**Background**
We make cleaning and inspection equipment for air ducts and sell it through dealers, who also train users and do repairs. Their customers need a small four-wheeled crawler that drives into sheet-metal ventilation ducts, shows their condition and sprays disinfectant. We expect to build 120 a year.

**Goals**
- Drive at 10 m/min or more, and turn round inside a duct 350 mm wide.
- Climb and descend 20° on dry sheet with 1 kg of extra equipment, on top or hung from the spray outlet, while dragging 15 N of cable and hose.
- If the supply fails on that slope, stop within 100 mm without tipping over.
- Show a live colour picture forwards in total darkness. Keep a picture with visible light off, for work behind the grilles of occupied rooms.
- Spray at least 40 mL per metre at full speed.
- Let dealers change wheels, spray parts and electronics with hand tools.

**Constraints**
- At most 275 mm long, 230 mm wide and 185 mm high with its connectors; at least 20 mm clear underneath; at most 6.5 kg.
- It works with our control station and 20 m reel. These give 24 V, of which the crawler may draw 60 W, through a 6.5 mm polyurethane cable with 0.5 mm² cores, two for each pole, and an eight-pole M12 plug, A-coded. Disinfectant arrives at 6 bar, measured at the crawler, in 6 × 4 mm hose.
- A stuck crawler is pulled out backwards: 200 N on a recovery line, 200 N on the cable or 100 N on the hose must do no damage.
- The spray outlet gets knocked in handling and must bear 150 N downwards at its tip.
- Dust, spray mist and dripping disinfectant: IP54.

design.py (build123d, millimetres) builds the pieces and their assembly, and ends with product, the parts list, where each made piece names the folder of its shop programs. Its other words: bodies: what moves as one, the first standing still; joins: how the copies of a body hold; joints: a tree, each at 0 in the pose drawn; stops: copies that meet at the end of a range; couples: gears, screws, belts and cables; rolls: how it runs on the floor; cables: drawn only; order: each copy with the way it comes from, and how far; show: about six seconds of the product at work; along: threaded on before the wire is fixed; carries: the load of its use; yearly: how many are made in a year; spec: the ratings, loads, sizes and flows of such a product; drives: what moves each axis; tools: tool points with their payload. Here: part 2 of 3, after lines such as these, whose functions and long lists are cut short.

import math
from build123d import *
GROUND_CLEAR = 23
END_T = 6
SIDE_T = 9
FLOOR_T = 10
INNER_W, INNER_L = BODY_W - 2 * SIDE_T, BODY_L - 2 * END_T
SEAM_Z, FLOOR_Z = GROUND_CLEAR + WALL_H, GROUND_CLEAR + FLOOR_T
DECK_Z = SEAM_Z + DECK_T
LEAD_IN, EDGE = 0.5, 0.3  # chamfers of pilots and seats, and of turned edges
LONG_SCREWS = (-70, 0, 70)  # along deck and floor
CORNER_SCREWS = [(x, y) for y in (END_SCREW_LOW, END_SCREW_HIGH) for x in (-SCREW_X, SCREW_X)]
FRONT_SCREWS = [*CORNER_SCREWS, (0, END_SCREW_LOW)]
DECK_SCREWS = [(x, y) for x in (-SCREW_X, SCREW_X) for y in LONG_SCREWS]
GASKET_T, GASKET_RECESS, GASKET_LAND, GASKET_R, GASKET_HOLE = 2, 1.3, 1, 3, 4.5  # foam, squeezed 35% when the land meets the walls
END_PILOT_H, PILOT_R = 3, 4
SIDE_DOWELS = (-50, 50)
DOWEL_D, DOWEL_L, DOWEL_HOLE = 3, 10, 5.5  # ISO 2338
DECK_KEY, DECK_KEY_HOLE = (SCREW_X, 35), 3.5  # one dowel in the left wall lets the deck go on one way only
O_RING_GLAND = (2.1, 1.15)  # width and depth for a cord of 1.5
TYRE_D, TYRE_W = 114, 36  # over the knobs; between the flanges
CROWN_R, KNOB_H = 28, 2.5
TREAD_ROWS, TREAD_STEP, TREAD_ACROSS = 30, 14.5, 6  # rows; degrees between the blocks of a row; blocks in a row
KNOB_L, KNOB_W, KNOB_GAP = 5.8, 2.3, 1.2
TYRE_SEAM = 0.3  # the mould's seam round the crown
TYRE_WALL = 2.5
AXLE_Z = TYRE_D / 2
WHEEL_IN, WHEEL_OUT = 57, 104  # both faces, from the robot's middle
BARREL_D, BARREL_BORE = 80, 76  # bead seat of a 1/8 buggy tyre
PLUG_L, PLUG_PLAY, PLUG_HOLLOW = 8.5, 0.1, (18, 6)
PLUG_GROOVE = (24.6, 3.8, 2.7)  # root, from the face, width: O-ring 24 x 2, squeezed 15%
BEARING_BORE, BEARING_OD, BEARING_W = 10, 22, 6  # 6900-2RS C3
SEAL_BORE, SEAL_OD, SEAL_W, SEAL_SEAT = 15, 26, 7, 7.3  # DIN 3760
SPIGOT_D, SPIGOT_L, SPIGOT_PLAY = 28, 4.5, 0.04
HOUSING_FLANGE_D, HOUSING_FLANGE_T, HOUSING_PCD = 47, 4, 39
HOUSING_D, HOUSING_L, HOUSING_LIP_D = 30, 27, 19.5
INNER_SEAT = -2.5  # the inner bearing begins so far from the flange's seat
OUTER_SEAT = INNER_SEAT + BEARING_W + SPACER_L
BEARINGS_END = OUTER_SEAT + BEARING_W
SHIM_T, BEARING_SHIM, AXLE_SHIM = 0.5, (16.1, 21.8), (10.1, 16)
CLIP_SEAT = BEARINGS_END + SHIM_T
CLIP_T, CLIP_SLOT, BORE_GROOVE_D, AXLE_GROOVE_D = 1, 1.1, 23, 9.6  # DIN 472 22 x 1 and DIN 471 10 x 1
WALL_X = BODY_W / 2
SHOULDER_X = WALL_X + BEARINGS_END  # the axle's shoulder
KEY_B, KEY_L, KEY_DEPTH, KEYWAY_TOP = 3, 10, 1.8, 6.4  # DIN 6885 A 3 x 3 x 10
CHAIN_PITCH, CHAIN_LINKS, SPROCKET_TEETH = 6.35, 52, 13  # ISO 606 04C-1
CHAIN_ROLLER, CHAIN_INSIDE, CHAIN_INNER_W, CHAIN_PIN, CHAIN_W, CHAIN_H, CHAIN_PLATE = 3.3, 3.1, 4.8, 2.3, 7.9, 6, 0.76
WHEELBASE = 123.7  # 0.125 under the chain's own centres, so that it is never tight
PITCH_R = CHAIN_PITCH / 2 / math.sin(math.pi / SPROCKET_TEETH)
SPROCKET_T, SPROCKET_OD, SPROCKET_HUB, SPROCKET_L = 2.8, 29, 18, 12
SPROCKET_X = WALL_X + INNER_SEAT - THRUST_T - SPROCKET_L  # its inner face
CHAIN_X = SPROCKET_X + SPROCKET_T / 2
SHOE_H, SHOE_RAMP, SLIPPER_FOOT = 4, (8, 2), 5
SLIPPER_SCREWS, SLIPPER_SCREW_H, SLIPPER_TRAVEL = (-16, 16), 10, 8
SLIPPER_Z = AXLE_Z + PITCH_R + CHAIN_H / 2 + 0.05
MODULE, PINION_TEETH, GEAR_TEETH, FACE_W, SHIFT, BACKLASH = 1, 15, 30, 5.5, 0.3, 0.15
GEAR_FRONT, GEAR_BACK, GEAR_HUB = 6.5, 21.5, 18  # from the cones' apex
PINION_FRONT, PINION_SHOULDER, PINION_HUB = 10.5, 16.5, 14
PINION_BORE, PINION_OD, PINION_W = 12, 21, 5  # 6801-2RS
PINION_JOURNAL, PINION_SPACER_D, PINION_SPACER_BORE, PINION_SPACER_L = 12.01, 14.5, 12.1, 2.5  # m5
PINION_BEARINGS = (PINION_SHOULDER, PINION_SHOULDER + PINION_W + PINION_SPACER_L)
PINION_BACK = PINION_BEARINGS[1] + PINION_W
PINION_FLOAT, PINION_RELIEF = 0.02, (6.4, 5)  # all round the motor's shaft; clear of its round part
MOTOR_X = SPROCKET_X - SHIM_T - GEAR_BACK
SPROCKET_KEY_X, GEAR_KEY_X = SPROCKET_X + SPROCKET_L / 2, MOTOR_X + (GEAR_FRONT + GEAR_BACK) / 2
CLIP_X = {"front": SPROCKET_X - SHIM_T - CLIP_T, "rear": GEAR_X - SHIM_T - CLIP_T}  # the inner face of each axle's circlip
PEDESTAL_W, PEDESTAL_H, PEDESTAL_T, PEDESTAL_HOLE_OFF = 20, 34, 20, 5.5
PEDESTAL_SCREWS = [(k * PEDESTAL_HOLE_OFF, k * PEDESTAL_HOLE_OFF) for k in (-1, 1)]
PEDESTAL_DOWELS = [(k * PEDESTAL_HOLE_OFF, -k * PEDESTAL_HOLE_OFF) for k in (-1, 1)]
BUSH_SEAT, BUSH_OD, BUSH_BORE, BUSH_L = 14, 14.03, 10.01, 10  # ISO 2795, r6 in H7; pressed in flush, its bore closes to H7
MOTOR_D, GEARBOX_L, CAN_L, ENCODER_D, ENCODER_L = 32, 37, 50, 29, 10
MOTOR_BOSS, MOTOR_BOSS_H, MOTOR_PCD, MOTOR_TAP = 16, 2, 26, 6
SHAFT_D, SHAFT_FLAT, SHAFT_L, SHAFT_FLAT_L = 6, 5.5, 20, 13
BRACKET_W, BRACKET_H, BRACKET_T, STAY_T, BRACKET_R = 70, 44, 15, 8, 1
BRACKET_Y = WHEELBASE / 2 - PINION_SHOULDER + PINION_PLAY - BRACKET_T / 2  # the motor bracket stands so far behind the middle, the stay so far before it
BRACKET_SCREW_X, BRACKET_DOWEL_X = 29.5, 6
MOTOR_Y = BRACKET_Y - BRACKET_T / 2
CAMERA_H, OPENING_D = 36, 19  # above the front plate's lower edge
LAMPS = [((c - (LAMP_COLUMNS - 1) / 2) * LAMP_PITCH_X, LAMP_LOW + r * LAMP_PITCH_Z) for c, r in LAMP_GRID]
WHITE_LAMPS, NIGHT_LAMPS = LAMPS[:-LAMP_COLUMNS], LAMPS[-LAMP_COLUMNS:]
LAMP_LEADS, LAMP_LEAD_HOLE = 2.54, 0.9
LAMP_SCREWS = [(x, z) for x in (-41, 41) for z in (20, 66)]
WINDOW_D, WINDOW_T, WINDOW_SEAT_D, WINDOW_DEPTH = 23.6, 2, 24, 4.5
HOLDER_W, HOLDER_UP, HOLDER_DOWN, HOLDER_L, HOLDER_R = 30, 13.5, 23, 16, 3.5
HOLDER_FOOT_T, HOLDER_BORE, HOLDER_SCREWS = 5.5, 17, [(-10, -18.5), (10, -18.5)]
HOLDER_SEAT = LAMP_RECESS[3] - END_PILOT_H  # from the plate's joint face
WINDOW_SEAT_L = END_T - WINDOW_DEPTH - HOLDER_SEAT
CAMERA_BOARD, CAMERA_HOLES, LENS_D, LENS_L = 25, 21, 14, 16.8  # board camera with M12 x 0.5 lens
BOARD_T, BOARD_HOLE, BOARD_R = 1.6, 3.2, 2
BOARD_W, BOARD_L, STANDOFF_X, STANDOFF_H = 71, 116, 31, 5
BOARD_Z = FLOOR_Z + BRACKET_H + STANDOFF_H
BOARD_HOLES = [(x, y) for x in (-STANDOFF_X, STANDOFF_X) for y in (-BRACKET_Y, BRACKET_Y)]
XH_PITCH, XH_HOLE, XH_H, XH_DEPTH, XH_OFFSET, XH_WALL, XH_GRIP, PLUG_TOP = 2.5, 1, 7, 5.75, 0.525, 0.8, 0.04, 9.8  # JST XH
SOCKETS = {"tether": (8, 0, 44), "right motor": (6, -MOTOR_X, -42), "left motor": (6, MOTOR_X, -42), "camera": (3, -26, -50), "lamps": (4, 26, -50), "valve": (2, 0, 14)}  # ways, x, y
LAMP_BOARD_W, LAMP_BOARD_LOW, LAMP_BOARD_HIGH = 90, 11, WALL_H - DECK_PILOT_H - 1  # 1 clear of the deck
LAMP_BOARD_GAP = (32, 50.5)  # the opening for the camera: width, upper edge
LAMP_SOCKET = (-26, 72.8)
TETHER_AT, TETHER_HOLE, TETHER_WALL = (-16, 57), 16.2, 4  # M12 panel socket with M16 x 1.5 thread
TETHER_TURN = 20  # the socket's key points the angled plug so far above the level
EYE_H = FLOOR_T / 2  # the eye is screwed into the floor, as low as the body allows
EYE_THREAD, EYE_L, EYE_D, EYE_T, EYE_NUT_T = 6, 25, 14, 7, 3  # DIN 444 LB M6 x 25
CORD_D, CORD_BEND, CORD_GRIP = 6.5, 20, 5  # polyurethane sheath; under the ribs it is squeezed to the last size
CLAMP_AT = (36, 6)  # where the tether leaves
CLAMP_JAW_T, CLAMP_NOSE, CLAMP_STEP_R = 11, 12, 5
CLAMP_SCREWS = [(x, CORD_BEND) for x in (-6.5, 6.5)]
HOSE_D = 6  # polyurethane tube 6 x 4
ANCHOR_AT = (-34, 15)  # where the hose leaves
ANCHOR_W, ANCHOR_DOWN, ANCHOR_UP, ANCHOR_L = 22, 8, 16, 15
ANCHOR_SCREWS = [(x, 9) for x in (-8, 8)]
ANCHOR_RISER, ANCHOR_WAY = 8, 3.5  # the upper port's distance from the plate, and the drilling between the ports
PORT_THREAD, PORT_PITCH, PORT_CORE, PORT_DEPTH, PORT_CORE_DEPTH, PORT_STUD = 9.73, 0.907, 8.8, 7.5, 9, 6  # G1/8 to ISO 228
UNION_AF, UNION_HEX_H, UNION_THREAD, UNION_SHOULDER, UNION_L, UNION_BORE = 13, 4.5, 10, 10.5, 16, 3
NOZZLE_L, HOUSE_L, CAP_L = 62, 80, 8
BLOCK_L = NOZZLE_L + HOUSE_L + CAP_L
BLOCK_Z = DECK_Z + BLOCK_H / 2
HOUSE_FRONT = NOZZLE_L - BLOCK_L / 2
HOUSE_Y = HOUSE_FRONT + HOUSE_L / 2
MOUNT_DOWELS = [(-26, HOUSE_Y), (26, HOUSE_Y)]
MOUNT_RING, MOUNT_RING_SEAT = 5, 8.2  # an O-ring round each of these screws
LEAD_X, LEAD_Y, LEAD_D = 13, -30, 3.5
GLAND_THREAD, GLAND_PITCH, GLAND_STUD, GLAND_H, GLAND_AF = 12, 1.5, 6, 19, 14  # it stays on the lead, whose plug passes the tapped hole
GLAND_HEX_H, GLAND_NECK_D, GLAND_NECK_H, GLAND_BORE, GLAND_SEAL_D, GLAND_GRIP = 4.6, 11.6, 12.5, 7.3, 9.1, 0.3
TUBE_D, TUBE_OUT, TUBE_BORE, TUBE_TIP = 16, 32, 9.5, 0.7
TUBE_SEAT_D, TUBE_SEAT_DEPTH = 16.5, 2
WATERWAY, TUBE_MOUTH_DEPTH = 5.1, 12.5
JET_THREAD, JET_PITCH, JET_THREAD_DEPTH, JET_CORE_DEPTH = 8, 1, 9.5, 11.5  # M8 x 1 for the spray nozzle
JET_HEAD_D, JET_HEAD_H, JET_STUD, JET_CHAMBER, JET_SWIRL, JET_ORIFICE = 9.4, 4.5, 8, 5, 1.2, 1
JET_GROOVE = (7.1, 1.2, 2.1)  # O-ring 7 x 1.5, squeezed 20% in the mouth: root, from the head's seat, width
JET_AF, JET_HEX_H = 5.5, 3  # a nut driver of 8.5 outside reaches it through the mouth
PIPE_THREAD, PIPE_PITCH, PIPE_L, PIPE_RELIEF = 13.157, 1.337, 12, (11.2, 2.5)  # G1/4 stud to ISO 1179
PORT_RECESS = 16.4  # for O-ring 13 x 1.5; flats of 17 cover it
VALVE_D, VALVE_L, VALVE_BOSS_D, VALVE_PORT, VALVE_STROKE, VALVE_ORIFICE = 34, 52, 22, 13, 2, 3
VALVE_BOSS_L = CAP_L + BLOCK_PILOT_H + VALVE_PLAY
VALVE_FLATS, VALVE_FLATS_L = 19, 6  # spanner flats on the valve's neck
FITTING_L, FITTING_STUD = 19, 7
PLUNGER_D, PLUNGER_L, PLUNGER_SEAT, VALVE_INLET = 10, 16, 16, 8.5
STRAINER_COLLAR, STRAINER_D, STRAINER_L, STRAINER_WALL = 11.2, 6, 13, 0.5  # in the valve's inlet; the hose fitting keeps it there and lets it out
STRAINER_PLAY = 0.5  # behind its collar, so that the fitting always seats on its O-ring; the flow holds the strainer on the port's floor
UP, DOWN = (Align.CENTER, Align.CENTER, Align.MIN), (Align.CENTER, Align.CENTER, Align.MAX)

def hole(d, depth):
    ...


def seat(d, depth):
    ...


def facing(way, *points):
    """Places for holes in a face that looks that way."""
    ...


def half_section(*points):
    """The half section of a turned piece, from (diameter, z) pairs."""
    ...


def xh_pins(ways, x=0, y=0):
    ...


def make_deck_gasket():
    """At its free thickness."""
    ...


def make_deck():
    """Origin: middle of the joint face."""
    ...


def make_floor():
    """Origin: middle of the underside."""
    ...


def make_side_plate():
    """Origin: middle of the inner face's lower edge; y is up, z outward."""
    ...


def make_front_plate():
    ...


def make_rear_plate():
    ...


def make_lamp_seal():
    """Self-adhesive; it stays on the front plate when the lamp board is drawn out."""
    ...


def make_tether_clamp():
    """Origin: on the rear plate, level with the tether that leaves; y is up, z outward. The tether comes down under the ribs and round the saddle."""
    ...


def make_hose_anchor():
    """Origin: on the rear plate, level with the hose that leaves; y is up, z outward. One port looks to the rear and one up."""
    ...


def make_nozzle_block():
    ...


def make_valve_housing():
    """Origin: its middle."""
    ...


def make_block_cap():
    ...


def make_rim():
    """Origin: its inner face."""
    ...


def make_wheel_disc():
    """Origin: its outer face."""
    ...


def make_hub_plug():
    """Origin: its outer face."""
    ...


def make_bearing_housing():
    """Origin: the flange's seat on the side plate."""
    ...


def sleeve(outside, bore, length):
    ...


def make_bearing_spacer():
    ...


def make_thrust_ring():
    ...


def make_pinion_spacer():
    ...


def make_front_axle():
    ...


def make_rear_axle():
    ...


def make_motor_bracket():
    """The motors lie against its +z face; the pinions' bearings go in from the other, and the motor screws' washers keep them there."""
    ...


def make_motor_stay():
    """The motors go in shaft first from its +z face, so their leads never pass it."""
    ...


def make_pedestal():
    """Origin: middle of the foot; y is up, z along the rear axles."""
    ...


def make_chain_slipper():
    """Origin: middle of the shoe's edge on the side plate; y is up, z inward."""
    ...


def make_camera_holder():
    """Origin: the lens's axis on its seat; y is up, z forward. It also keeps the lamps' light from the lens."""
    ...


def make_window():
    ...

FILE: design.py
def make_main_board():
    with BuildPart() as board:
        with BuildSketch():
            RectangleRounded(BOARD_W, BOARD_L, BOARD_R)
            with Locations(*BOARD_HOLES):
                Circle(BOARD_HOLE / 2, mode=Mode.SUBTRACT)
            with Locations(*[pin for socket in SOCKETS.values() for pin in xh_pins(*socket)]):
                Circle(XH_HOLE / 2, mode=Mode.SUBTRACT)
        extrude(amount=BOARD_T)
    return board.part


def lamp_board_corners():
    half, (gap, top) = LAMP_BOARD_W / 2, LAMP_BOARD_GAP
    return [(-half, LAMP_BOARD_LOW), (-gap / 2, LAMP_BOARD_LOW), (-gap / 2, top), (gap / 2, top), (gap / 2, LAMP_BOARD_LOW), (half, LAMP_BOARD_LOW), (half, LAMP_BOARD_HIGH), (-half, LAMP_BOARD_HIGH)]


def make_lamp_board():
    """Seen from behind, with the front plate's origin; the lamps stand on its underside."""
    with BuildPart() as board:
        with BuildSketch() as outline:
            Polygon(*lamp_board_corners(), align=None)
            fillet(outline.vertices(), BOARD_R)
            with Locations(*LAMP_SCREWS):
                Circle(BOARD_HOLE / 2, mode=Mode.SUBTRACT)
            with Locations(*[(x + side * LAMP_LEADS / 2, y) for x, y in LAMPS for side in (-1, 1)]):
                Circle(LAMP_LEAD_HOLE / 2, mode=Mode.SUBTRACT)
            with Locations(*xh_pins(SOCKETS["lamps"][0], *LAMP_SOCKET)):
                Circle(XH_HOLE / 2, mode=Mode.SUBTRACT)
        extrude(amount=BOARD_T)
    return board.part


# ================================================================ bought: tyres
def tyre_section(inset):
    centre, radius, half = TYRE_D / 2 - KNOB_H - CROWN_R, CROWN_R - inset, TYRE_W / 2 - inset
    shoulder = centre + math.sqrt(radius ** 2 - half ** 2)
    with BuildSketch(Plane.XZ, mode=Mode.PRIVATE) as section:
        with BuildLine():
            Polyline((shoulder, -half), (BARREL_D / 2, -half), (BARREL_D / 2, half), (shoulder, half))
            ThreePointArc((shoulder, half), (centre + radius, 0), (shoulder, -half))
        make_face()
    return section.sketch


def make_tyre():
    """Split blocks lie lengthwise and crosswise in turn."""
    crown = Pos(TYRE_D / 2 - KNOB_H - CROWN_R, 0, 0)
    blocks = [Rot(0, 0, row * 360 / TREAD_ROWS) * crown * Rot(0, 90 + (k - (TREAD_ACROSS - 1) / 2) * TREAD_STEP, 0) * Location((0, 0, CROWN_R + KNOB_H), (0, 0, (row + k) % 2 * 90))
              for row in range(TREAD_ROWS) for k in range(TREAD_ACROSS)]
    with BuildPart() as tyre:
        revolve(tyre_section(0), Axis.Z)
        revolve(tyre_section(TYRE_WALL), Axis.Z, mode=Mode.SUBTRACT)
        Torus(TYRE_D / 2 - KNOB_H, TYRE_SEAM)
        with Locations(*blocks):
            with GridLocations(KNOB_W + KNOB_GAP, 0, 2, 1):
                Box(KNOB_W, KNOB_L, KNOB_H + 0.8, align=DOWN)
    return tyre.part


def make_tyre_foam():
    with BuildPart() as foam:
        revolve(tyre_section(TYRE_WALL + 0.05), Axis.Z)
    return foam.part


# ================================================================ bought: drive parts
def make_gearbox():
    with BuildPart() as box:
        Cylinder(MOTOR_D / 2, GEARBOX_L, align=DOWN)
        chamfer(box.edges().filter_by(GeomType.CIRCLE), 0.4)
        Cylinder(MOTOR_BOSS / 2, MOTOR_BOSS_H, align=UP)
        with PolarLocations(MOTOR_PCD / 2, 4, 45):
            hole(3, MOTOR_TAP)
        Cylinder(SHAFT_D / 2 + 0.05, 2 * MOTOR_TAP, mode=Mode.SUBTRACT)
    return box.part


def make_motor():
    with BuildPart() as motor:
        with Locations((0, 0, -GEARBOX_L)):
            Cylinder(MOTOR_D / 2, CAN_L, align=DOWN)
        fillet(motor.edges().group_by(Axis.Z)[0], 1)
        with Locations((0, 0, -GEARBOX_L - CAN_L)):
            Cylinder(ENCODER_D / 2, ENCODER_L, align=DOWN)  # Hall encoder under its cap
        with Locations((0, ENCODER_D / 2, -GEARBOX_L - CAN_L - ENCODER_L / 2)):
            Box(5, 2.6, 6)  # where the lead leaves
    return motor.part


def make_motor_shaft():
    with BuildPart() as shaft:
        with Locations((0, 0, SHAFT_L)):
            Cylinder(SHAFT_D / 2, SHAFT_L + MOTOR_TAP, align=DOWN)
        chamfer(shaft.edges().group_by(Axis.Z)[-1], 0.4)
        with Locations((SHAFT_FLAT, 0, SHAFT_L)):
            Box(SHAFT_D, SHAFT_D, SHAFT_FLAT_L, align=DOWN, mode=Mode.SUBTRACT)
    return shaft.part


def bevel(teeth, mate, shift, front, back, hub):
    """A straight bevel gear of 20 degrees without its bore. Origin: the cone's apex; z runs to the hub; a tooth points along +x."""
    cone, reach = math.atan2(teeth, mate), MODULE * math.hypot(teeth, mate) / 2
    sin, cos, pressure = math.sin(cone), math.cos(cone), math.radians(20)
    tip, root, small = MODULE * (1 + shift), MODULE * (shift - 1.25), 1 - FACE_W / reach
    pitch_r = reach * sin / cos  # of the spur gear on the back cone
    gap = MODULE * (math.pi / 2 - 2 * shift * math.tan(pressure)) + BACKLASH / 2

    def on_back_cone(height, k=1):
        return 2 * k * (reach * sin + height * cos), k * (reach * cos - height * sin)

    def flank(height, side, k):
        angle = math.acos(min(1, pitch_r * math.cos(pressure) / (pitch_r + height)))
        turn = side * (gap / 2 / pitch_r + math.tan(angle) - angle - math.tan(pressure) + pressure) / cos
        d, z = on_back_cone(height)
        point = Vector(d / 2 * math.cos(turn), d / 2 * math.sin(turn), z)
        return point * (k * reach / point.dot(Vector(sin, 0, cos)))

    heights = [root + (tip + 0.4 - root) * n / 5 for n in range(6)]
    with BuildPart(mode=Mode.PRIVATE) as space:
        sections = []
        for k in (small - 0.1, 1.1):
            left, right = ([flank(h, side, k) for h in heights] for side in (-1, 1))
            sections.append(Face(Wire([Edge.make_spline(left), Edge.make_line(left[-1], right[-1]), Edge.make_spline(right[::-1]), Edge.make_line(right[0], left[0])])))
        loft(sections, ruled=True)
    heel, toe = on_back_cone(root - 0.5), (front - on_back_cone(0, small)[1]) / -sin / small
    with BuildPart(mode=Mode.PRIVATE) as gear:
        revolve(half_section((0, front), on_back_cone(toe, small), on_back_cone(tip, small), on_back_cone(tip), heel, (hub, heel[1] + 0.3), (hub, back), (0, back)), Axis.Z)
        with PolarLocations(0, teeth, 180 / teeth):
            add(space.part, mode=Mode.SUBTRACT)
    return gear.part


def keyed_bore(length):
    Cylinder(BEARING_BORE / 2, 2 * length, mode=Mode.SUBTRACT)
    Box(KEYWAY_TOP, KEY_B, 2 * length, align=(Align.MIN, Align.CENTER, Align.CENTER), mode=Mode.SUBTRACT)


def make_bevel_gear():
    with BuildPart() as gear:
        add(bevel(GEAR_TEETH, PINION_TEETH, -SHIFT, GEAR_FRONT, GEAR_BACK, GEAR_HUB))
        keyed_bore(GEAR_BACK)
    return gear.part


def make_bevel_pinion():
    with BuildPart() as pinion:
        add(bevel(PINION_TEETH, GEAR_TEETH, SHIFT, PINION_FRONT, PINION_SHOULDER, PINION_HUB))
        with Locations((0, 0, PINION_SHOULDER)):
            Cylinder(PINION_JOURNAL / 2, PINION_BACK - PINION_SHOULDER, align=UP)
        chamfer(pinion.edges().group_by(Axis.Z)[-1], EDGE)
        with BuildSketch():  # D-shaped bore
            Circle(SHAFT_D / 2 + PINION_FLOAT)
            with Locations((SHAFT_FLAT + PINION_FLOAT, 0)):
                Rectangle(SHAFT_D, 2 * SHAFT_D, mode=Mode.SUBTRACT)
        extrude(amount=PINION_BACK, mode=Mode.SUBTRACT)
        with Locations((0, 0, PINION_BACK)):
            seat(*PINION_RELIEF)
    return pinion.part


def make_sprocket():
    """Origin: its flat face; a tooth gap and the keyway point along +x."""
    bed, flank, spread = 0.52 * CHAIN_ROLLER, 2.2, math.radians(62)
    end = Vector(PITCH_R - bed * math.cos(spread), bed * math.sin(spread))
    out = end + Vector(math.sin(spread), math.cos(spread)) * flank * 1.3
    with BuildPart() as sprocket:
        revolve(half_section((0, 0), (SPROCKET_OD - 5, 0), (SPROCKET_OD, 0.7), (SPROCKET_OD, SPROCKET_T - 0.7), (SPROCKET_OD - 5, SPROCKET_T), (SPROCKET_HUB, SPROCKET_T), (SPROCKET_HUB, SPROCKET_L), (0, SPROCKET_L)), Axis.Z)
        with BuildSketch(mode=Mode.PRIVATE) as gap:
            with BuildLine():
                ThreePointArc(end, (PITCH_R - bed, 0), (end.X, -end.Y))
                Polyline((end.X, -end.Y), (out.X, -out.Y), out, end)
            make_face()
        with BuildSketch():
            with PolarLocations(0, SPROCKET_TEETH):
                add(gap.sketch)
        extrude(amount=SPROCKET_T, mode=Mode.SUBTRACT)
        keyed_bore(SPROCKET_L)
    return sprocket.part


def chain_pins():
    """The pins from the top of the rear sprocket, at the origin, round the front one on +x."""
    run, step = (CHAIN_LINKS - SPROCKET_TEETH) / 2, 360 / SPROCKET_TEETH
    pins = []
    for n in range(CHAIN_LINKS // 2):
        pins.append(Vector(n * WHEELBASE / run, PITCH_R) if n < run else Vector(WHEELBASE, 0) + Vector(0, PITCH_R).rotate(Axis.Z, (run - n) * step))
    return pins + [Vector(WHEELBASE, 0) - p for p in pins]


def make_chain():
    pins = chain_pins()
    links = [Location((p + q) / 2, (0, 0, math.degrees(math.atan2(q.Y - p.Y, q.X - p.X)))) for p, q in zip(pins, pins[1:] + pins[:1])]
    with BuildPart() as chain:
        for first, inside in ((0, CHAIN_INSIDE / 2), (1, CHAIN_INNER_W / 2 + 0.05)):  # inner plates, outer plates
            with BuildSketch(Plane.XY.offset(inside), Plane.XY.offset(-inside - CHAIN_PLATE)):
                with Locations(*links[first::2]):
                    SlotCenterToCenter(CHAIN_PITCH, CHAIN_H)
            extrude(amount=CHAIN_PLATE)
        with Locations(*pins):
            Cylinder(CHAIN_ROLLER / 2, CHAIN_INSIDE)
            Cylinder(CHAIN_PIN / 2, CHAIN_W)
    return chain.part


def make_inner_ring(bore, shoulder, width):
    with BuildPart() as ring:
        Cylinder(shoulder / 2, width, align=UP)
        Hole(bore / 2)
    return ring.part


def make_outer_ring(outside, shoulder, width):
    return sleeve(outside, shoulder, width)


def make_bush():
    with BuildPart() as bush:
        Cylinder(BUSH_OD / 2, BUSH_L, align=UP)
        Hole(BUSH_BORE / 2)
        chamfer(bush.edges().filter_by(GeomType.CIRCLE), 0.4)
    return bush.part


def make_shaft_seal():
    """Origin: the air side; the open side with the spring faces +z."""
    r, h, w = SEAL_BORE / 2, (SEAL_OD - SEAL_BORE) / 2, SEAL_W
    ring = [(0.93, 0), (1, 0.1), (1, 0.9), (0.93, 1), (0.76, 1), (0.72, 0.95), (0.72, 0.28)]
    lip = [(0.3, 0.28), (0.25, 0.42), (0.3, 0.56), (0.4, 0.62), (0.4, 0.72), (0.3, 0.78), (0.36, 0.88), (0.3, 0.95), (0.23, 0.95), (0, 0.72), (0.205, 0.28), (0, 0.1), (0, 0.04), (0.22, 0)]
    with BuildPart() as seal:
        revolve(half_section(*[(2 * (r + a * h), b * w) for a, b in ring], *[(2 * (r + a * w), b * w) for a, b in lip]), Axis.Z)
    return seal.part


def make_key():
    with BuildPart() as key:
        with BuildSketch():
            SlotOverall(KEY_L, KEY_B)
        extrude(amount=KEY_B)
        chamfer(key.edges().group_by(Axis.Z)[0] + key.edges().group_by(Axis.Z)[-1], 0.2)
    return key.part


def make_shaft_circlip():
    inner, lug, wide, gap = AXLE_GROOVE_D / 2, 3.3, 1.8, 2.4
    with BuildPart() as ring:
        with BuildSketch():
            with Locations((0, 0.2 * wide)):
                Circle(inner + 0.8 * wide)
            with Locations((0, -0.6 * inner)):
                Rectangle(gap + 6, inner + lug, align=(Align.CENTER, Align.MAX))
            Circle(inner + lug, mode=Mode.INTERSECT)
            Circle(inner, mode=Mode.SUBTRACT)
            Rectangle(gap, inner + 2 * lug, align=(Align.CENTER, Align.MAX), mode=Mode.SUBTRACT)
            with Locations((-2.7, -6), (2.7, -6)):
                Circle(0.75, mode=Mode.SUBTRACT)
        extrude(amount=CLIP_T)
    return ring.part


def make_bore_circlip():
    outer, lug, wide, gap = BORE_GROOVE_D / 2, 4.2, 2.5, 5.1
    with BuildPart() as ring:
        with BuildSketch():
            Circle(outer)
            with Locations((0, -0.2 * wide)):
                Circle(outer - 0.8 * wide, mode=Mode.SUBTRACT)
            with Locations((-4.5, -8.2), (4.5, -8.2)):
                Circle(lug / 2)
                Circle(1, mode=Mode.SUBTRACT)
            Circle(outer, mode=Mode.INTERSECT)
            Rectangle(gap, 2 * outer, align=(Align.CENTER, Align.MAX), mode=Mode.SUBTRACT)
        extrude(amount=CLIP_T)
    return ring.part


# ================================================================ bought: valve and fittings
def make_valve_body():
    """Origin: its front face; z points forward. Both ports are G1/4 with a recess for an O-ring."""
    length, chamber = VALVE_L + VALVE_BOSS_L, PLUNGER_L + VALVE_STROKE
    with BuildPart() as valve:
        Cylinder(VALVE_D / 2, VALVE_L, align=DOWN)
        chamfer(valve.edges().filter_by(GeomType.CIRCLE), 1)
        Cylinder(VALVE_BOSS_D / 2, length, align=DOWN)
        chamfer(valve.edges().group_by(Axis.Z)[0], LEAD_IN)
        with Locations(*[(0, side * (VALVE_FLATS + VALVE_BOSS_D) / 2, -length) for side in (-1, 1)]):
            Box(VALVE_BOSS_D, VALVE_BOSS_D, VALVE_FLATS_L, align=UP, mode=Mode.SUBTRACT)
        for way, z in ((1, 0), (-1, -length)):
            with facing((0, 0, way), (0, 0, z)):
                hole(PIPE_THREAD, VALVE_PORT)
                hole(PORT_RECESS, O_RING_GLAND[1])
        hole(VALVE_ORIFICE, PLUNGER_SEAT)
        with Locations((0, 0, -PLUNGER_SEAT)):
            hole(PLUNGER_D + 0.1, chamber)
            hole(VALVE_INLET, length)
    return valve.part


def make_valve_plunger():
    """Origin: the face that seals; the liquid passes its two flats."""
    with BuildPart() as plunger:
        Cylinder(PLUNGER_D / 2, PLUNGER_L, align=DOWN)
        Box(PLUNGER_D - 4, PLUNGER_D, PLUNGER_L, align=DOWN, mode=Mode.INTERSECT)
    return plunger.part


def push_in_fitting(across, *stud):
    """Origin: its seat. stud: (diameter, z) from the thread's end to the seat. Body and release collar are drawn as one"""
    seat_h, high, body, collar = 1.5, 5.5, 11.8, 2.5
    with BuildPart(mode=Mode.PRIVATE) as fitting:
        with BuildSketch(Plane.XY.offset(seat_h)):
            RegularPolygon(across / 2, 6, major_radius=False)
        extrude(amount=high)
        revolve(half_section((0, stud[0][1]), *stud, (across - 0.2, 0), (across - 0.2, seat_h), (body, seat_h), (body, FITTING_L - collar), (HOSE_D + 2, FITTING_L - collar), (HOSE_D + 2, FITTING_L - 1),
                             (body, FITTING_L - 1), (body, FITTING_L), (0, FITTING_L)), Axis.Z)
        with Locations((0, 0, FITTING_L)):
            hole(HOSE_D, FITTING_L - collar)
        Hole(2.25)
    return fitting.part


def make_hose_fitting():
    return push_in_fitting(17, (PIPE_THREAD - 1.6, -FITTING_STUD), (PIPE_THREAD, 0.8 - FITTING_STUD), (PIPE_THREAD, -PIPE_PITCH), (PIPE_RELIEF[0], -PIPE_PITCH), (PIPE_RELIEF[0], 0))


PORT_STUD_OUTLINE = [(PORT_THREAD - 1, -PORT_STUD), (PORT_THREAD, 0.5 - PORT_STUD), (PORT_THREAD, 0)]


def make_anchor_fitting():
    return push_in_fitting(UNION_AF, *PORT_STUD_OUTLINE)


def make_hose_union():
    """Origin: its seat. The hose goes over the barb, and the nut wedges it behind."""
    with BuildPart() as union:
        hexagon(UNION_AF, UNION_HEX_H)
        revolve(half_section((0, -PORT_STUD), *PORT_STUD_OUTLINE, (UNION_THREAD, UNION_HEX_H), (UNION_THREAD, UNION_SHOULDER), (4.2, UNION_SHOULDER), (4.2, UNION_L - 3), (5, UNION_L - 3),
                             (3.8, UNION_L), (0, UNION_L)), Axis.Z)
        Hole(UNION_BORE / 2)
    return union.part


def make_union_nut():
    """Origin: that of its union."""
    with BuildPart() as nut:
        with BuildSketch(Plane.XY.offset(UNION_HEX_H + 1)):
            RegularPolygon((UNION_AF - 1) / 2, 6, major_radius=False)
        extrude(amount=UNION_L - UNION_HEX_H - 1)
        Cylinder(UNION_THREAD / 2, UNION_SHOULDER + 1, align=UP, mode=Mode.SUBTRACT)
        with Locations((0, 0, UNION_L)):
            seat(HOSE_D + 0.2, UNION_L)
    return nut.part


def make_strainer():
    """Origin: the floor of the valve's port. The gauze of 0.3 over its windows is left undrawn"""
    collar, bore = VALVE_PORT - FITTING_STUD - STRAINER_PLAY, STRAINER_D - 2 * STRAINER_WALL
    with BuildPart() as strainer:
        revolve(half_section((bore, -collar), (STRAINER_COLLAR, -collar), (STRAINER_COLLAR, 0), (VALVE_INLET - 0.1, 0), (VALVE_INLET - 0.1, 1), (STRAINER_D, 1), (STRAINER_D, STRAINER_L), (0, STRAINER_L),
                             (0, STRAINER_L - STRAINER_WALL), (bore, STRAINER_L - STRAINER_WALL)), Axis.Z)
        with BuildSketch(Plane.XZ, Plane.YZ):
            with Locations((0, (STRAINER_L + 1) / 2)):
                Rectangle(STRAINER_D / 2, STRAINER_L - 3)
        extrude(amount=STRAINER_D, both=True, mode=Mode.SUBTRACT)
    return strainer.part


def make_spray_nozzle():
    """Origin: the face under its head. Two slanted holes set the liquid spinning in the chamber, and it leaves the orifice as a hollow cone."""
    plate_low, plate_high, face, (root, groove, width) = 3 - JET_STUD, 5 - JET_STUD, JET_HEAD_H + JET_HEX_H, JET_GROOVE
    with BuildPart() as nozzle:
        revolve(half_section((0, 0), (JET_HEAD_D, 0), (JET_HEAD_D, groove), (root, groove), (root, groove + width), (JET_HEAD_D, groove + width), (JET_HEAD_D, JET_HEAD_H), (0, JET_HEAD_H)), Axis.Z)
        hexagon(JET_AF, face)
        shank(JET_THREAD, JET_STUD)
        revolve(half_section((0, plate_high), (JET_CHAMBER, plate_high), (JET_CHAMBER, 1), (JET_ORIFICE, face - 1), (JET_ORIFICE, face - 0.5), (JET_ORIFICE + 1, face), (0, face)),
                Axis.Z, mode=Mode.SUBTRACT)
        with Locations((0, 0, plate_low)):
            hole(JET_CHAMBER, JET_STUD)
        with PolarLocations(JET_CHAMBER / 4, 2):
            with Locations(Location((0, 0, (plate_low + plate_high) / 2), (30, 0, 0))):
                Cylinder(JET_SWIRL / 2, 3.2, mode=Mode.SUBTRACT)
    return nozzle.part


def make_o_ring(bore, cord):
    with BuildPart() as ring:
        Torus((bore + cord) / 2, cord / 2)
    return ring.part


def make_cable_gland():
    """Origin of all three parts: the panel's upper face."""
    with BuildPart() as gland:
        hexagon(GLAND_AF, GLAND_HEX_H)
        Cylinder(GLAND_NECK_D / 2, GLAND_NECK_H, align=UP)
        shank(GLAND_THREAD, GLAND_STUD)
        Hole(GLAND_BORE / 2)
        with Locations((0, 0, GLAND_NECK_H)):
            hole(GLAND_SEAL_D, GLAND_NECK_H - GLAND_HEX_H)
    return gland.part


def make_cable_gland_seal():
    """As the nut has closed it on the lead."""
    bore, top = LEAD_D - GLAND_GRIP, GLAND_H - 1.5
    with BuildPart() as seal:
        revolve(half_section((bore, GLAND_HEX_H), (GLAND_SEAL_D, GLAND_HEX_H), (GLAND_SEAL_D, GLAND_NECK_H + 1), (GLAND_BORE, top), (bore, top)), Axis.Z)
    return seal.part


def make_cable_gland_nut():
    low, shoulder = GLAND_HEX_H + 1, GLAND_NECK_H + 1
    with BuildPart() as nut:
        with Locations((0, 0, low)):
            Cylinder(GLAND_AF / 2 - 0.3, GLAND_H - low, align=UP)
        fillet(nut.edges().group_by(Axis.Z)[-1], 2.5)
        with BuildSketch(Plane.XY.offset(low)):
            RegularPolygon(GLAND_AF / 2, 6, major_radius=False)
        extrude(amount=GLAND_NECK_H - low)
        revolve(half_section((0, low), (GLAND_NECK_D, low), (GLAND_NECK_D, shoulder), (GLAND_SEAL_D, shoulder), (GLAND_BORE, GLAND_H - 1.5), (GLAND_BORE, GLAND_H), (0, GLAND_H)), Axis.Z, mode=Mode.SUBTRACT)
    return nut.part


def make_tow_eye():
    """Origin: the eye's middle; the shank points to -z."""
    with BuildPart() as bolt:
        shank(EYE_THREAD, EYE_L)
        Cylinder(EYE_D / 2, EYE_T, rotation=(90, 0, 0))
        Cylinder(EYE_THREAD / 2, EYE_T, rotation=(90, 0, 0), mode=Mode.SUBTRACT)
    return bolt.part


# ================================================================ bought: electrics
TETHER_CONTACTS = [(2.75 * math.cos(math.radians(116 + 51.3 * k)), 2.75 * math.sin(math.radians(116 + 51.3 * k))) for k in range(7)] + [(0, 0)]
TETHER_TAIL, TETHER_FACE, TETHER_CUP = 15, 4, 4
M12_REACH, M12_RING_D, M12_RING_L, M12_BODY_D, M12_BEND, M12_ARM = 8.5, 20, 14, 19, 26, 29  # the angled plug, IEC 61076-2-101
M12_ARM_PLANE = Plane(origin=(0, 0, M12_BEND), z_dir=(1, 0, 0))


def make_tether_shell():
    with BuildPart() as shell:
        Cylinder(8, TETHER_TAIL, align=DOWN)
        Cylinder(10, TETHER_FACE, align=UP)
        chamfer(shell.edges().group_by(Axis.Z)[-1], 0.4)
        Hole(6)
    return shell.part


def make_tether_insert():
    with BuildPart() as insert:
        with Locations((0, 0, -TETHER_TAIL)):
            Cylinder(6, TETHER_TAIL + TETHER_FACE - 9, align=UP)
            Cylinder(4.2, TETHER_TAIL + TETHER_FACE - 0.5, align=UP)
        with Locations((0, 4.2, TETHER_FACE)):
            Box(0.9, 0.7, 9, align=DOWN, mode=Mode.SUBTRACT)  # keyway of coding A
        with Locations(*TETHER_CONTACTS):
            Hole(0.6)
    return insert.part

def make_tether_contacts():
    with BuildPart() as contacts:
        with Locations(*[(x, y, TETHER_FACE - 0.8) for x, y in TETHER_CONTACTS]):
            Cylinder(0.6, TETHER_TAIL + TETHER_FACE + TETHER_CUP - 0.8, align=DOWN)
            hole(0.84, 9)
    return contacts.part


def make_tether_nut():
    with BuildPart() as nut:
        with BuildSketch(Plane.XY.offset(-TETHER_WALL)):
            RegularPolygon(9.5, 6, major_radius=False)
            Circle(8.04, mode=Mode.SUBTRACT)
        extrude(amount=-3)
    return nut.part


def make_tether_plug():
    """Origin of all three parts: the ring's front end. The tether leaves along +x."""
    with BuildPart() as body:
        revolve(half_section((8.7, 0.4), (10, 0.4), (10, M12_RING_L + 0.1), (M12_BODY_D, M12_RING_L + 0.1), (M12_BODY_D, M12_BEND), (0, M12_BEND), (0, M12_REACH + 0.5), (8.7, M12_REACH + 0.5)), Axis.Z)
        with Locations((0, 0, M12_BEND)):
            Sphere(M12_BODY_D / 2)
        with BuildSketch(M12_ARM_PLANE):
            Circle(M12_BODY_D / 2)
        extrude(amount=M12_ARM - 10)
        with BuildSketch(M12_ARM_PLANE.offset(M12_ARM - 10)):  # its gland nut
            Circle(M12_BODY_D / 2 - 0.8)
            with PolarLocations(M12_BODY_D / 2 - 0.8, 12):
                Circle(0.7, mode=Mode.SUBTRACT)
        extrude(amount=10)
        with Locations(M12_ARM_PLANE.offset(M12_ARM)):
            hole(CORD_D, 12)
        with Locations((0, 4.35, 0.4)):
            Box(0.7, 0.5, M12_REACH + 0.5, align=UP)  # key of coding A
        with Locations(*TETHER_CONTACTS):
            Cylinder(0.39, M12_RING_L, align=UP, mode=Mode.SUBTRACT)  # the pins are pressed in
    return body.part


def make_tether_plug_ring():
    with BuildPart() as ring:
        Cylinder(6, M12_RING_L, align=UP)
        chamfer(ring.edges().group_by(Axis.Z)[0], 0.4)
        with BuildSketch(Plane.XY.offset(M12_REACH)):
            Circle(M12_RING_D / 2)
            with PolarLocations(M12_RING_D / 2, 24):
                Rectangle(0.7, 0.7, mode=Mode.SUBTRACT)
        extrude(amount=M12_RING_L - M12_REACH)
        Hole(5.1)
    return ring.part


def make_tether_plug_pins():
    with BuildPart() as pins:
        with Locations(*[(x, y, 1.5) for x, y in TETHER_CONTACTS]):
            Cylinder(0.4, M12_RING_L - 1.5, align=UP)
    return pins.part


def make_lamp():
    with BuildPart() as lamp:
        Cylinder(2.9, 1, align=UP)
        Cylinder(2.5, 8.6, align=UP)
        fillet(lamp.edges().group_by(Axis.Z)[-1], 2.45)
        with GridLocations(LAMP_LEADS, 0, 2, 1):
            Box(0.5, 0.5, 4, align=DOWN)
    return lamp.part


def make_camera_board():
    """Origin: the board's front face on the lens's axis."""
    with BuildPart() as camera:
        Box(CAMERA_BOARD, CAMERA_BOARD, BOARD_T, align=DOWN)
        with GridLocations(CAMERA_HOLES, CAMERA_HOLES, 2, 2):
            hole(2.2, BOARD_T)
        with Locations((0, 0, -BOARD_T)):
            Box(10, 10, 1.2, align=DOWN)  # video chip
        with Locations((0, CAMERA_BOARD / 2 - 2.5, -BOARD_T)):
            Box(8, 5, 3.4, align=DOWN)  # where the lead leaves
    return camera.part


def make_camera_lens():
    with BuildPart() as lens:
        revolve(half_section((0, 0), (16, 0), (16, 8), (12, 8), (12, LENS_L - 4), (LENS_D, LENS_L - 4), (LENS_D, LENS_L), (11, LENS_L), (8, LENS_L - 1), (4, LENS_L - 0.5), (0, LENS_L - 0.4)), Axis.Z)
    return lens.part


def make_socket(ways):
    """Origin: middle of the row of pins, on the board."""
    width = ways * XH_PITCH + 2.4
    with BuildPart() as socket:
        with Locations((0, -XH_OFFSET)):
            Box(width, XH_DEPTH, XH_H, align=UP)
        with Locations((0, -XH_OFFSET, 2)):
            Box(width - 2 * XH_WALL, XH_DEPTH - 2 * XH_WALL, XH_H, align=UP, mode=Mode.SUBTRACT)
        with Locations(*[(x, 2, 2) for x, _ in (xh_pins(ways)[0], xh_pins(ways)[-1])]):
            Box(1, 2, XH_H, align=UP, mode=Mode.SUBTRACT)  # keyways
        with Locations(*[(x, y, -3.4) for x, y in xh_pins(ways)]):
            Box(0.64, 0.64, 9.6, align=UP)
    return socket.part


def make_plug(ways):
    """Origin: that of its socket."""
    width = ways * XH_PITCH + 2.4 - 2 * XH_WALL
    with BuildPart() as plug:
        with Locations((0, -XH_OFFSET, 2)):
            Box(width, XH_DEPTH - 2 * XH_WALL + XH_GRIP, PLUG_TOP - 2, align=UP)
        with Locations((0, -XH_OFFSET, PLUG_TOP)):
            Box(width + 2 * XH_WALL, XH_DEPTH - 2 * XH_WALL, 1, align=DOWN)  # grip
        with Locations(*[(x, 1.8, 2) for x, _ in (xh_pins(ways)[0], xh_pins(ways)[-1])]):
            Box(0.8, 1, PLUG_TOP - 2, align=UP)  # keys
        with Locations(*[(x, y, 2) for x, y in xh_pins(ways)]):
            Box(0.64, 0.64, 4.5, align=UP, mode=Mode.SUBTRACT)
    return plug.part


# ================================================================ bought: fasteners
def shank(d, length):
    revolve(half_section((0, 0), (d, 0), (d, 0.12 * d - length), (0.76 * d, -length), (0, -length)), Axis.Z)


def hexagon_socket(across, top, depth):
    with BuildSketch(Plane.XY.offset(top), mode=Mode.PRIVATE) as socket:
        RegularPolygon(across / 2, 6, major_radius=False)
    extrude(socket.sketch, amount=-depth, mode=Mode.SUBTRACT)


def make_cap_screw(d, length):
    head, key = {2: (3.8, 1.5), 3: (5.5, 2.5), 4: (7, 3)}[d]
    with BuildPart() as screw:
        Cylinder(head / 2, d, align=UP)
        chamfer(screw.edges().group_by(Axis.Z)[-1], 0.09 * d)
        shank(d, length)
        hexagon_socket(key, d, 0.55 * d)
    return screw.part


def make_plate_screw(length):
    """DIN 965 M4. Origin: the head's top."""
    with BuildPart() as screw:
        revolve(half_section((0, 0), (7.5, 0), (7.5, -0.25), (4, -2), (0, -2)), Axis.Z)
        shank(4, length)
        with BuildSketch(Plane.XZ, Plane.YZ):  # cross recess
            Polygon((-2.2, 0), (-0.8, -2.3), (0.8, -2.3), (2.2, 0), align=None)
        extrude(amount=0.45, both=True, mode=Mode.SUBTRACT)
    return screw.part


def make_button_screw(d, length):
    """ISO 7380."""
    head, high, key = {3: (5.7, 1.65, 2), 6: (10.5, 3.3, 4)}[d]
    with BuildPart() as screw:
        with BuildSketch(Plane.XZ):
            with BuildLine():
                Polyline((0.2 * head, high), (0, high), (0, 0), (head / 2, 0), (head / 2, 0.15 * high))
                RadiusArc((head / 2, 0.15 * high), (0.2 * head, high), -d)
            make_face()
        revolve(axis=Axis.Z)
        shank(d, length)
        hexagon_socket(key, high, 0.67 * high)
    return screw.part


def hexagon(across, high):
    with BuildSketch(mode=Mode.PRIVATE) as flats:
        RegularPolygon(across / 2, 6, major_radius=False)
    extrude(flats.sketch, amount=high)


def make_slipper_screw():
    with BuildPart() as screw:
        hexagon(5.5, 2)
        shank(3, 10)
    return screw.part


def make_eye_nut():
    with BuildPart() as nut:
        hexagon(10, EYE_NUT_T)
        Hole(EYE_THREAD / 2)
    return nut.part


def make_washer(bore, outside, thick):
    with BuildPart() as washer:
        Cylinder(outside / 2, thick, align=UP)
        Hole(bore / 2)
    return washer.part


def make_dowel():
    with BuildPart() as dowel:
        Cylinder(DOWEL_D / 2, DOWEL_L, align=UP)
        chamfer(dowel.edges().filter_by(GeomType.CIRCLE), 0.3)
    return dowel.part


def make_standoff():
    with BuildPart() as standoff:
        with BuildSketch():
            RegularPolygon(2.75, 6, major_radius=False, rotation=30)
        extrude(amount=STANDOFF_H)
        shank(3, 6)
        with Locations((0, 0, STANDOFF_H)):
            hole(3, 4)
    return standoff.part


# ================================================================ places
RIGHT, LEFT, FRONT, REAR = -1, 1, -1, 1
SIDES = (RIGHT, LEFT)
STATIONS = [(RIGHT, FRONT), (RIGHT, REAR), (LEFT, FRONT), (LEFT, REAR)]
FLIP = Rot(180, 0, 0)


def frame(origin, x, z):
    return Plane(origin=origin, x_dir=x, z_dir=z).location


def on_axle(side, end, x):
    """On a wheel's axis, x from the robot's middle; the keyways look up at the rear and down at the front."""
    return frame((side * x, end * WHEELBASE / 2, AXLE_Z), (0, 0, end), (side, 0, 0))


def on_axles(x, turn=Location()):
    return [on_axle(side, end, x) * turn for side, end in STATIONS]


def on_side(side):
    return frame((side * INNER_W / 2, 0, GROUND_CLEAR), (0, side, 0), (side, 0, 0))


def on_end(end):
    return frame((0, end * INNER_L / 2, GROUND_CLEAR), (-end, 0, 0), (0, end, 0))


def in_block(y, way=FRONT):
    return frame((0, y, BLOCK_Z), (-way, 0, 0), (0, way, 0))


def on_motor(side, flat=-1):
    return frame((side * MOTOR_X, MOTOR_Y, AXLE_Z), (flat, 0, 0), (0, 1, 0))


def on_pinion(side):
    return frame((side * MOTOR_X, WHEELBASE / 2, AXLE_Z), (side, 0, 0), (0, -1, 0))


def on_slipper(side):
    return frame((side * INNER_W / 2, 0, SLIPPER_Z), (0, -side, 0), (-side, 0, 0))


def bolt_circle(pcd, z=0):
    return [Rot(0, 0, 45 + 90 * k) * Pos(pcd / 2, 0, z) for k in range(4)]


CLIPS = [on_axle(side, end, CLIP_X["rear" if end == REAR else "front"]) for side, end in STATIONS]
KEY_SEAT = frame((BEARING_BORE / 2 - KEY_DEPTH, 0, 0), (0, 0, 1), (1, 0, 0))
ON_HOLDER = on_end(FRONT) * Pos(0, CAMERA_H, HOLDER_SEAT)
ON_LAMP_BOARD = on_end(FRONT) * Location((0, 0, -END_PILOT_H), (0, 180, 0))
ON_PEDESTAL = frame((0, WHEELBASE / 2, FLOOR_Z), (0, 1, 0), (1, 0, 0))
ON_TETHER = on_end(REAR) * Location((*TETHER_AT, END_T), (0, 0, TETHER_TURN))
ON_TETHER_PLUG = ON_TETHER * Pos(0, 0, TETHER_FACE - M12_REACH)
ON_CLAMP = on_end(REAR) * Pos(*CLAMP_AT, END_T)
ON_EYE = on_end(REAR) * Pos(0, EYE_H, END_T)
ON_ANCHOR = on_end(REAR) * Pos(*ANCHOR_AT, END_T)
ON_UNION, ON_RISER = ON_ANCHOR * Pos(0, 0, ANCHOR_L), ON_ANCHOR * Location((0, ANCHOR_UP, ANCHOR_RISER), (-90, 0, 0))
ON_GLAND = Pos(LEAD_X, LEAD_Y, DECK_Z)
ON_SOCKET = {name: Pos(x, y, BOARD_Z + BOARD_T) for name, (_, x, y) in SOCKETS.items()}
ON_SOCKET["lamp board"] = ON_LAMP_BOARD * Pos(*LAMP_SOCKET, BOARD_T)
TUBE_Y = TUBE_SEAT_DEPTH - BLOCK_L / 2
JET_Y = TUBE_MOUTH_DEPTH - TUBE_OUT - BLOCK_L / 2
RING_MID = O_RING_GLAND[1] / 2  # an O-ring's middle plane in its gland
WASHER_T, WIDE_WASHER_T, MOTOR_WASHER_T = 1.6, 0.8, 0.5

if __name__ == "__main__":
    side_plate, slipper, chain = make_side_plate(), make_chain_slipper(), make_chain()
    housing, spacer, thrust, pinion_spacer = make_bearing_housing(), make_bearing_spacer(), make_thrust_ring(), make_pinion_spacer()
    inner_ring, outer_ring = make_inner_ring(BEARING_BORE, 13.8, BEARING_W), make_outer_ring(BEARING_OD, 14.3, BEARING_W)
    pinion_inner_ring, pinion_outer_ring = make_inner_ring(PINION_BORE, 14.9, PINION_W), make_outer_ring(PINION_OD, 15.4, PINION_W)
    front_axle, rear_axle, seal, key, sprocket = make_front_axle(), make_rear_axle(), make_shaft_seal(), make_key(), make_sprocket()
    shaft_circlip, bore_circlip, gear, pinion = make_shaft_circlip(), make_bore_circlip(), make_bevel_gear(), make_bevel_pinion()
    rim, disc, hub_plug, tyre, foam = make_rim(), make_wheel_disc(), make_hub_plug(), make_tyre(), make_tyre_foam()
    gearbox, motor, motor_shaft, lamp = make_gearbox(), make_motor(), make_motor_shaft(), make_lamp()
    socket, plug = {n: make_socket(n) for n in (2, 3, 4, 6, 8)}, {n: make_plug(n) for n in (2, 3, 4, 6, 8)}
    plate_screw, deck_screw, wheel_screw, motor_screw = make_plate_screw(16), make_plate_screw(20), make_button_screw(6, 16), make_button_screw(3, 20)
    slipper_screw, motor_washer = make_slipper_screw(), make_washer(3.2, 7, MOTOR_WASHER_T)
    m2x6, m3x5, m3x6, m3x10, m3x16, m3x20, m4x10, m4x12, m4x50 = (make_cap_screw(*size) for size in ((2, 6), (3, 5), (3, 6), (3, 10), (3, 16), (3, 20), (4, 10), (4, 12), (4, 50)))
    bush, bearing_shim, axle_shim, tube_ring = make_bush(), make_washer(*BEARING_SHIM, SHIM_T), make_washer(*AXLE_SHIM, SHIM_T), make_o_ring(7, 1.5)
    washer, wide_washer, dowel, standoff = make_washer(6.4, 12, WASHER_T), make_washer(3.2, 9, WIDE_WASHER_T), make_dowel(), make_standoff()
    housing_ring, plug_ring, port_ring, mount_ring = make_o_ring(SPIGOT_D, 1.5), make_o_ring(24, 2), make_o_ring(13, 1.5), make_o_ring(MOUNT_RING, 1.5)
    bearings = [place for z in (INNER_SEAT, OUTER_SEAT) for place in on_axles(WALL_X + z)]
    pinion_bearings = [on_pinion(side) * Pos(0, 0, z) for z in PINION_BEARINGS for side in SIDES]
    assembly = Compound(children=[
        Pos(0, 0, GROUND_CLEAR) * make_floor(),  # Floor-1
        *[on_side(side) * side_plate for side in SIDES],  # Side plate
        on_end(FRONT) * make_front_plate(),  # Front plate-1
        on_end(REAR) * make_rear_plate(),  # Rear plate-1
        Pos(0, 0, SEAM_Z) * make_deck(),  # Deck-1
        *[on_end(end) * Pos(x, y, END_T) * plate_screw for end, screws in ((FRONT, FRONT_SCREWS), (REAR, CORNER_SCREWS)) for x, y in screws],  # Plate screw
        *[on_side(side) * Pos(x, FLOOR_T / 2, SIDE_T) * plate_screw for side in SIDES for x in LONG_SCREWS],  # Plate screw
        *[Pos(side * BRACKET_SCREW_X, end * BRACKET_Y, GROUND_CLEAR) * FLIP * plate_screw for side, end in STATIONS],  # Plate screw
        *[Pos(x, WHEELBASE / 2 + y, GROUND_CLEAR) * FLIP * plate_screw for x, y in PEDESTAL_SCREWS],  # Plate screw
        Pos(0, 0, SEAM_Z + GASKET_RECESS - GASKET_T) * make_deck_gasket(),  # Deck gasket-1
        *[Pos(x, y, DECK_Z) * deck_screw for x, y in DECK_SCREWS],  # Deck screw
        *[on_side(side) * Pos(x, FLOOR_T / 2, -DOWEL_L / 2) * dowel for side in SIDES for x in SIDE_DOWELS],  # Dowel
        *[Pos(side * BRACKET_DOWEL_X, BRACKET_Y, FLOOR_Z - DOWEL_L / 2) * dowel for side in SIDES],  # Dowel
        *[Pos(x, y, DECK_Z - DOWEL_L / 2) * dowel for x, y in MOUNT_DOWELS],  # Dowel
        *[Pos(x, WHEELBASE / 2 + y, FLOOR_Z - DOWEL_L / 2) * dowel for x, y in PEDESTAL_DOWELS],  # Dowel
        Pos(*DECK_KEY, SEAM_Z - DOWEL_L / 2) * dowel,  # Dowel-11

        frame((0, BRACKET_Y, FLOOR_Z), (1, 0, 0), (0, -1, 0)) * make_motor_bracket(),  # Motor bracket-1
        frame((0, -BRACKET_Y, FLOOR_Z), (1, 0, 0), (0, -1, 0)) * make_motor_stay(),  # Motor stay-1
        *[on_motor(side) * gearbox for side in SIDES],  # Gearbox
        *[on_motor(side) * motor for side in SIDES],  # Motor
        *[on_motor(side, side) * motor_shaft for side in SIDES],  # Motor shaft
        *[on_motor(side) * place * motor_washer for side in SIDES for place in bolt_circle(MOTOR_PCD, BRACKET_T)],  # Motor washer
        *[on_motor(side) * place * motor_screw for side in SIDES for place in bolt_circle(MOTOR_PCD, BRACKET_T + MOTOR_WASHER_T)],  # Motor screw
        *[on_pinion(side) * pinion for side in SIDES],  # Bevel pinion
        *[place * pinion_outer_ring for place in pinion_bearings],  # Pinion bearing outer ring
        *[place * pinion_inner_ring for place in pinion_bearings],  # Pinion bearing inner ring
        *[on_pinion(side) * Pos(0, 0, PINION_SHOULDER + PINION_W) * pinion_spacer for side in SIDES],  # Pinion spacer
        *[on_axle(side, REAR, MOTOR_X) * gear for side in SIDES],  # Bevel gear
        ON_PEDESTAL * make_pedestal(),  # Pedestal-1
        *[on_axle(side, REAR, PEDESTAL_T / 2 - BUSH_L) * bush for side in SIDES],  # Axle bush
        *[place * sprocket for place in on_axles(SPROCKET_X)],  # Sprocket
        *[frame((side * CHAIN_X, WHEELBASE / 2, AXLE_Z), (0, -1, 0), (-1, 0, 0)) * chain for side in SIDES],  # Chain
        *[on_slipper(side) * slipper for side in SIDES],  # Chain slipper
        *[on_slipper(side) * Pos(x, SLIPPER_SCREW_H, SLIPPER_FOOT) * wide_washer for side in SIDES for x in SLIPPER_SCREWS],  # Slipper washer
        *[on_slipper(side) * Pos(x, SLIPPER_SCREW_H, SLIPPER_FOOT + WIDE_WASHER_T) * slipper_screw for side in SIDES for x in SLIPPER_SCREWS],  # Slipper screw

        *[place * housing for place in on_axles(WALL_X)],  # Bearing housing
        *[place * housing_ring for place in on_axles(WALL_X - RING_MID)],  # Housing O-ring
        *[place * hole_at * m3x10 for place in on_axles(WALL_X) for hole_at in bolt_circle(HOUSING_PCD, HOUSING_FLANGE_T)],  # Housing screw
        *[place * outer_ring for place in bearings],  # Bearing outer ring
        *[place * inner_ring for place in bearings],  # Bearing inner ring
        *[place * spacer for place in on_axles(WALL_X + INNER_SEAT + BEARING_W)],  # Bearing spacer
        *[place * bearing_shim for place in on_axles(WALL_X + BEARINGS_END)],  # Bearing shim
        *[place * bore_circlip for place in on_axles(WALL_X + CLIP_SEAT)],  # Bore circlip
        *[place * seal for place in on_axles(WALL_X + HOUSING_L - SEAL_SEAT + SEAL_W, FLIP)],  # Shaft seal
        *[on_axle(side, FRONT, SHOULDER_X) * front_axle for side in SIDES],  # Front axle
        *[on_axle(side, REAR, SHOULDER_X) * rear_axle for side in SIDES],  # Rear axle
        *[place * thrust for place in on_axles(SPROCKET_X + SPROCKET_L)],  # Thrust ring
        *[place * key for place in on_axles(SPROCKET_KEY_X, KEY_SEAT)],  # Key
        *[on_axle(side, REAR, GEAR_KEY_X) * KEY_SEAT * key for side in SIDES],  # Key
        *[place * Pos(0, 0, CLIP_T) * axle_shim for place in CLIPS],  # Axle shim
        *[on_axle(side, REAR, SPROCKET_X - SHIM_T) * axle_shim for side in SIDES],  # Axle shim
        *[place * shaft_circlip for place in CLIPS],  # Shaft circlip

        *[place * rim for place in on_axles(WHEEL_IN)],  # Rim
        *[place * tyre for place in on_axles((WHEEL_IN + WHEEL_OUT) / 2)],  # Tyre
        *[place * foam for place in on_axles((WHEEL_IN + WHEEL_OUT) / 2)],  # Tyre foam
        *[place * disc for place in on_axles(WHEEL_OUT)],  # Wheel disc
        *[place * washer for place in on_axles(WHEEL_OUT - PLUG_L)],  # Wheel washer
        *[place * wheel_screw for place in on_axles(WHEEL_OUT - PLUG_L + WASHER_T)],  # Wheel screw
        *[place * hub_plug for place in on_axles(WHEEL_OUT)],  # Hub plug
        *[place * plug_ring for place in on_axles(WHEEL_OUT - PLUG_GROOVE[1] - PLUG_GROOVE[2] / 2)],  # Plug O-ring

        ON_HOLDER * Pos(0, 0, WINDOW_SEAT_L - WINDOW_T) * make_window(),  # Window-1
        ON_HOLDER * make_camera_holder(),  # Camera holder-1
        *[ON_HOLDER * Pos(x, y, -HOLDER_FOOT_T) * FLIP * m3x10 for x, y in HOLDER_SCREWS],  # Holder screw
        ON_HOLDER * Pos(0, 0, -HOLDER_L) * make_camera_board(),  # Camera-1
        ON_HOLDER * Pos(0, 0, -HOLDER_L) * make_camera_lens(),  # Camera lens-1
        *[ON_HOLDER * Pos(a * CAMERA_HOLES / 2, b * CAMERA_HOLES / 2, -HOLDER_L - BOARD_T) * FLIP * m2x6 for a, b in STATIONS],  # Camera screw
        on_end(FRONT) * Pos(0, 0, HOLDER_SEAT) * make_lamp_seal(),  # Lamp seal-1
        ON_LAMP_BOARD * make_lamp_board(),  # Lamp board-1
        *[ON_LAMP_BOARD * Pos(x, y) * FLIP * lamp for x, y in WHITE_LAMPS],  # White LED
        *[ON_LAMP_BOARD * Pos(x, y) * FLIP * lamp for x, y in NIGHT_LAMPS],  # Infrared LED
        *[ON_LAMP_BOARD * Pos(x, y, BOARD_T) * m3x6 for x, y in LAMP_SCREWS],  # Lamp board screw

        *[Pos(x, y, BOARD_Z - STANDOFF_H) * standoff for x, y in BOARD_HOLES],  # Standoff
        Pos(0, 0, BOARD_Z) * make_main_board(),  # Main board-1
        *[Pos(x, y, BOARD_Z + BOARD_T) * m3x5 for x, y in BOARD_HOLES],  # Main board screw
        ON_SOCKET["tether"] * socket[8],  # Supply header-1
        ON_SOCKET["tether"] * plug[8],  # Supply plug-1
        *[ON_SOCKET[name] * socket[6] for name in ("right motor", "left motor")],  # Drive header
        *[ON_SOCKET[name] * plug[6] for name in ("right motor", "left motor")],  # Drive plug
        ON_SOCKET["camera"] * socket[3],  # Video header-1
        ON_SOCKET["camera"] * plug[3],  # Video plug-1
        *[ON_SOCKET[name] * socket[4] for name in ("lamps", "lamp board")],  # Lamp header
        *[ON_SOCKET[name] * plug[4] for name in ("lamps", "lamp board")],  # Lamp plug
        ON_SOCKET["valve"] * socket[2],  # Two-way header-1
        ON_SOCKET["valve"] * plug[2],  # Two-way plug-1
        ON_TETHER * make_tether_shell(),  # Tether socket-1
        ON_TETHER * make_tether_insert(),  # Tether socket insert-1
        ON_TETHER * make_tether_contacts(),  # Tether socket contacts-1
        ON_TETHER * make_tether_nut(),  # Tether socket nut-1
        ON_TETHER_PLUG * make_tether_plug(),  # Tether plug-1
        ON_TETHER_PLUG * make_tether_plug_ring(),  # Tether plug ring-1
        ON_TETHER_PLUG * make_tether_plug_pins(),  # Tether plug pins-1
        ON_CLAMP * make_tether_clamp(),  # Tether clamp-1
        *[ON_CLAMP * Pos(x, y, CLAMP_JAW_T) * m3x16 for x, y in CLAMP_SCREWS],  # Clamp screw
        ON_EYE * Pos(0, 0, EYE_NUT_T + EYE_D / 2) * make_tow_eye(),  # Tow eye-1
        ON_EYE * make_eye_nut(),  # Eye nut-1
        ON_ANCHOR * make_hose_anchor(),  # Hose anchor-1
        *[ON_ANCHOR * Pos(x, y, ANCHOR_L) * m3x20 for x, y in ANCHOR_SCREWS],  # Anchor screw
        ON_UNION * make_hose_union(),  # Hose union-1
        ON_UNION * make_union_nut(),  # Union nut-1
        ON_RISER * make_anchor_fitting(),  # Anchor fitting-1

        in_block(HOUSE_Y) * make_valve_housing(),  # Valve housing-1
        in_block(HOUSE_FRONT) * make_nozzle_block(),  # Nozzle block-1
        in_block(HOUSE_FRONT + HOUSE_L, REAR) * make_block_cap(),  # Block cap-1
